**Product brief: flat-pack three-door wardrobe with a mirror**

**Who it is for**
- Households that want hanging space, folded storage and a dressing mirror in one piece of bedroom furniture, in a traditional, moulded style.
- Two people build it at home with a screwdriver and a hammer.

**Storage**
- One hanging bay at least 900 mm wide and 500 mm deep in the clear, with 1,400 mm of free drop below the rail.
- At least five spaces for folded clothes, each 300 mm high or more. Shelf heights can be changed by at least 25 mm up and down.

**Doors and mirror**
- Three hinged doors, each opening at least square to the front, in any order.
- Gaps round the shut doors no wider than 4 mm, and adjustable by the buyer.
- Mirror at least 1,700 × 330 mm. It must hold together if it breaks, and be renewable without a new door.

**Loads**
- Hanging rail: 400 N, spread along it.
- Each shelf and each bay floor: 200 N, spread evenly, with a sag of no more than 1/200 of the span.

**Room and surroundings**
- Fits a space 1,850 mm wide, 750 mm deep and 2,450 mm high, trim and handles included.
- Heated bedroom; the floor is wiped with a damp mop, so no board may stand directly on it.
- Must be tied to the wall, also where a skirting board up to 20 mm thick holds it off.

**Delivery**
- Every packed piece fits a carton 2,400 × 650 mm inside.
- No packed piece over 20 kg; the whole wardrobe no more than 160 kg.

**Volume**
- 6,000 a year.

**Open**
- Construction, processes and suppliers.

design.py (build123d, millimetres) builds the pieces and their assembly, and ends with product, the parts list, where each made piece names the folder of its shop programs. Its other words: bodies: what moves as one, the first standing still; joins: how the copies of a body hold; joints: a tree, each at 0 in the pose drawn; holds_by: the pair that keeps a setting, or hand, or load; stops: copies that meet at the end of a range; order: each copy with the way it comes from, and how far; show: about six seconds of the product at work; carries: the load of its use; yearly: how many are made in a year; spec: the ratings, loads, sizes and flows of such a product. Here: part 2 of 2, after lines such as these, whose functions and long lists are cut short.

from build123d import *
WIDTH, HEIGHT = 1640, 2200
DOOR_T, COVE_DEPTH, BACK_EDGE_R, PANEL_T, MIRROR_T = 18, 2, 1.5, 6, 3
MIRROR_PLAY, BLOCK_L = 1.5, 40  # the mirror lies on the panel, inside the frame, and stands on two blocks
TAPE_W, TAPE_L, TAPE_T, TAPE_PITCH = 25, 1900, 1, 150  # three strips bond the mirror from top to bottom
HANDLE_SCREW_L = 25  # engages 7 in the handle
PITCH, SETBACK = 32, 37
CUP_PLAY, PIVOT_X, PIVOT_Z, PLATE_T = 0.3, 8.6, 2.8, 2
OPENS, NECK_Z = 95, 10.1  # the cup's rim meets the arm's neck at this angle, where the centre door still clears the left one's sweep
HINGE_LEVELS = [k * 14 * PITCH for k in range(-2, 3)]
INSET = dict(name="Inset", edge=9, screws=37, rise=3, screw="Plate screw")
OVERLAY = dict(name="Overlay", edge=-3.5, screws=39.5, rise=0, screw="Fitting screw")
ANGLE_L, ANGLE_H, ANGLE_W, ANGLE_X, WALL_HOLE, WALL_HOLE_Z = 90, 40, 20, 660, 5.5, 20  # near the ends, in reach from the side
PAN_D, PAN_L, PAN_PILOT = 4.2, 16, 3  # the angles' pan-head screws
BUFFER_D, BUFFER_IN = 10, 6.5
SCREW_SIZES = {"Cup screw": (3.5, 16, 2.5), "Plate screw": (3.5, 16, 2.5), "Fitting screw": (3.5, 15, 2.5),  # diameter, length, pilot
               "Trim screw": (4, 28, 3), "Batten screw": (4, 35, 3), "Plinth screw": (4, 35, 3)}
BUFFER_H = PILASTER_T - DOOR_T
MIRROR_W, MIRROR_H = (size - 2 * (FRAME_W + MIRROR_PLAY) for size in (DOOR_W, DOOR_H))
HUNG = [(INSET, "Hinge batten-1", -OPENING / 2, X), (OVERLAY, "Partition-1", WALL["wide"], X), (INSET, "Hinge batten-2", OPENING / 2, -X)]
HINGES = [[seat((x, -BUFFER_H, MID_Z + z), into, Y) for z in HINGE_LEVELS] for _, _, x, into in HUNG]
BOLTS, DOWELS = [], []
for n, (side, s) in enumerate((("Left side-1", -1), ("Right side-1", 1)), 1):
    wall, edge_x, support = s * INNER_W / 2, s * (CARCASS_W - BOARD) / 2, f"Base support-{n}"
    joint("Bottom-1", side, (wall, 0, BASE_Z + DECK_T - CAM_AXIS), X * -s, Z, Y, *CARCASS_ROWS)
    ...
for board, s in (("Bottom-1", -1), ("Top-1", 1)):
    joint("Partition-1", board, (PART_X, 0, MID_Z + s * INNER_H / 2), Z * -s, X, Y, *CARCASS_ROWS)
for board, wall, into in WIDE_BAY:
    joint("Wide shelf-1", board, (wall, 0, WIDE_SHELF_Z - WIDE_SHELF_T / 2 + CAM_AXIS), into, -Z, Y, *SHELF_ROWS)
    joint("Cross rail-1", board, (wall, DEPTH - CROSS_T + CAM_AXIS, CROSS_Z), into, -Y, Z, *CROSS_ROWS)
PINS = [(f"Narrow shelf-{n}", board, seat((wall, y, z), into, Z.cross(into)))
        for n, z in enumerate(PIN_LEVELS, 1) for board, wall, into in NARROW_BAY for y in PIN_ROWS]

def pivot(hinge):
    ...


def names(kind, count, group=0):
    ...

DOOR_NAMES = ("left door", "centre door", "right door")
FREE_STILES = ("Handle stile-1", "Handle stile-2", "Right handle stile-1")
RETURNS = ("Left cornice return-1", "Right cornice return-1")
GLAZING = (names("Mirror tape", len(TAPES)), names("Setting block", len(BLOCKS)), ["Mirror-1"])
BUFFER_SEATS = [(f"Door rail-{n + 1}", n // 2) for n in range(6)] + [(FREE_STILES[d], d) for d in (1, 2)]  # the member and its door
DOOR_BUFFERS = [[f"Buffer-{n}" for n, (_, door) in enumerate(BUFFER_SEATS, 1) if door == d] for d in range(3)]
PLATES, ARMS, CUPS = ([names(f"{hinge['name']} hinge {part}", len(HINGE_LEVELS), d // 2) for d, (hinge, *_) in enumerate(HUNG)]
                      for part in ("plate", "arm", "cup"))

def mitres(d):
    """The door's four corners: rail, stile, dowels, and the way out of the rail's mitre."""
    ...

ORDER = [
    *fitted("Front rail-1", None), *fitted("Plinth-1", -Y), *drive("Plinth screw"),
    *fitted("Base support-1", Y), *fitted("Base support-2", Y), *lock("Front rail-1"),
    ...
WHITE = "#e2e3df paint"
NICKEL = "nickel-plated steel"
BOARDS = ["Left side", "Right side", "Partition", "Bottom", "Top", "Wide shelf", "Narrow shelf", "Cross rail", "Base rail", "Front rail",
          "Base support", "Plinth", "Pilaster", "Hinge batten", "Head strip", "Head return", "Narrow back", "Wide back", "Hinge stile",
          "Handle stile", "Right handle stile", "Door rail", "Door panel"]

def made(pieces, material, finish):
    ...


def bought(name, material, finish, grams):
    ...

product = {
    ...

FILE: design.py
    "pieces": {
        **made(BOARDS, "MDF", WHITE),
        **made(["Cornice", "Left cornice return", "Right cornice return"], "MDF", "oak"),
        **made(["Handle"], "zinc", "#3d3a33 paint"),
        **made(["Clothes rail"], "mild steel S235", "chrome"),
        **made(["Joining strip"], "PVC", "white plastic"),
        "Mirror": bought(f"silvered mirror glass {MIRROR_W:g} x {MIRROR_H:g} x {MIRROR_T}, ground edges, safety-backed", "glass", "chrome", 5300),
        "Mirror tape": bought(f"double-sided foam mirror tape {TAPE_W} x {TAPE_T}, {TAPE_L} long", "foam", "white foam", 6),
        "Setting block": bought(f"glazing setting block {BLOCK_L} x {TAPE_T + MIRROR_T} x {MIRROR_PLAY}", "PVC", "white plastic", 0.3),
        **{f"{hinge['name']} hinge {part}": bought(f"clip-on concealed cup hinge 35 mm, {mount}, self-closing, {OPENS} deg", "mild steel", NICKEL, grams)
           for hinge, mount in ((INSET, "inset"), (OVERLAY, "half overlay")) for part, grams in (("arm", 30), ("cup", 19))},
        **{f"{hinge['name']} hinge plate": bought(f"clip-on cross mounting plate, height cam +/-2, holes {PITCH}, distance {hinge['rise']}", "mild steel", NICKEL, 18)
           for hinge in (INSET, OVERLAY)},
        "Cam bolt": bought("cam connector bolt 34, wood thread, 5 mm hole, for 15 mm cam", "zinc steel", "zinc steel", 8.7)
        | {"threads": [{"male": True, "d": 6.2, "pitch": -2.2, "from": [0, 0, 0], "to": [0, 0, -11]}]},
        "Cam": bought("cabinet cam fitting 15 x 12, board 16, for bolt 24 or 34, zinc", "zinc", "zinc", 7.4),
        **{kind: bought("wood dowel 8 x 30, beech, fluted", "beech", "beech", 1) for kind in ("Dowel", "Mitre dowel", "Cornice dowel")},
        "Shelf pin": bought("angle shelf support, 5 mm pin, 12 x 14 x 22, 20 kg", "zamak", "nickel", 7.5),
        "Rail support": bought("end support for oval wardrobe rail 30 x 15", "zinc", "nickel", 20),
        "Wall angle": bought(f"slotted angle bracket {ANGLE_L} x {ANGLE_H} x {ANGLE_W} x {PLATE_T}", "mild steel", "zinc steel", 35),
        "Glide": bought("screw-on furniture glide 50 x 15 x 4", "PA6", "white plastic", 3),
        "Nail": bought("nail 1.2 x 20, flat head 2.8, steel", "mild steel wire", "bright steel", 0.2),
        "Buffer": {"bought": f"FOOT {BUFFER_D}x{BUFFER_H}", "finish": "clear"},
        "Handle screw": {"bought": f"ISO7045 M4x{HANDLE_SCREW_L}"},
        "Angle screw": {"bought": f"TAPPING {PAN_D}x{PAN_L}"},
        **{kind: {"bought": f"WOOD {d}x{length}"} for kind, (d, length, _) in SCREW_SIZES.items()},
    },
    "bodies": {"carcass": ["Bottom-1"]} | {
        name: [f"Hinge stile-{d + 1}", FREE_STILES[d], f"Handle-{d + 1}", f"Door panel-{d + 1}", *CUPS[d], *DOOR_BUFFERS[d],
               *names("Door rail", 2, d), *names("Mitre dowel", 8, d), *names("Handle screw", 2, d), *names("Cup screw", 2 * len(HINGE_LEVELS), d),
               *[copy for layer in GLAZING if d == 1 for copy in layer]] for d, name in enumerate(DOOR_NAMES)},
    "joins": [
        *[[dowel, member, "glue"] for d in range(3) for rail, stile, dowels, _ in mitres(d) for dowel in dowels for member in (rail, stile)],
        *[[rail, stile, "glue"] for d in range(3) for rail, stile, _, _ in mitres(d)],
        *[[f"Door panel-{d + 1}", member, "glue"] for d in range(3) for corner in mitres(d)[::2] for member in corner[:2]],
        *[[tape, sheet, "glue"] for tape in GLAZING[0] for sheet in ("Mirror-1", "Door panel-2")],
        *[[block, "Door rail-3", "glue"] for block in GLAZING[1]],
        *[[f"Buffer-{n}", member, "glue"] for n, (member, _) in enumerate(BUFFER_SEATS, 1)],
        *[[arm, plate, "snap"] for d in range(3) for arm, plate in zip(ARMS[d], PLATES[d])],
        *[[f"Cornice dowel-{n}", trim, "glue"] for n, end in enumerate(RETURNS, 1) for trim in ("Cornice-1", end)],
        *[[f"Dowel-{n}", face, "glue"] for n, (_, face, _) in enumerate(DOWELS, 1)],  # the other end stays dry
        *[[shelf, f"Shelf pin-{n}", "rests"] for n, (shelf, _, _) in enumerate(PINS, 1)],
        *[["Clothes rail-1", support, "rests"] for support in names("Rail support", 2)],
    ],

    "joints": [{"name": name, "type": "hinge", "on": "carcass", "moves": name, "at": list((HINGES[d][0] * pivot(hinge)).position),
                "axis": [0, 0, -into.X], "range": [0, OPENS], "holds_by": [ARMS[d][0], CUPS[d][0]]}
               for d, (name, (hinge, _, _, into)) in enumerate(zip(DOOR_NAMES, HUNG))],
    "stops": [{"joint": name, "at": at, "between": pair} for d, name in enumerate(DOOR_NAMES)
              for at, pair in ((0, [DOOR_BUFFERS[d][0], "Top-1" if d == 2 else "Bottom-1"]), (OPENS, [CUPS[d][0], ARMS[d][0]]))],
    "order": ORDER,
    "show": [{"move": {"centre door": OPENS, "right door": OPENS}, "seconds": 2}, {"move": {"left door": OPENS}, "seconds": 1.3},
             {"move": {"left door": 0}, "seconds": 1.2}, {"move": {"centre door": 0, "right door": 0}, "seconds": 1.5}],
    # It stands by itself; the wall angles are also screwed to the wall, with fixings that the buyer picks to suit it
    "carries": [{"on": ["Clothes rail-1"], "newtons": 400}, *[{"on": [shelf], "newtons": 200} for shelf in ["Wide shelf-1", *names("Narrow shelf", 4)]]],
    "spec": {"size": [WIDTH, 640, HEIGHT], "grams": 143000},
}
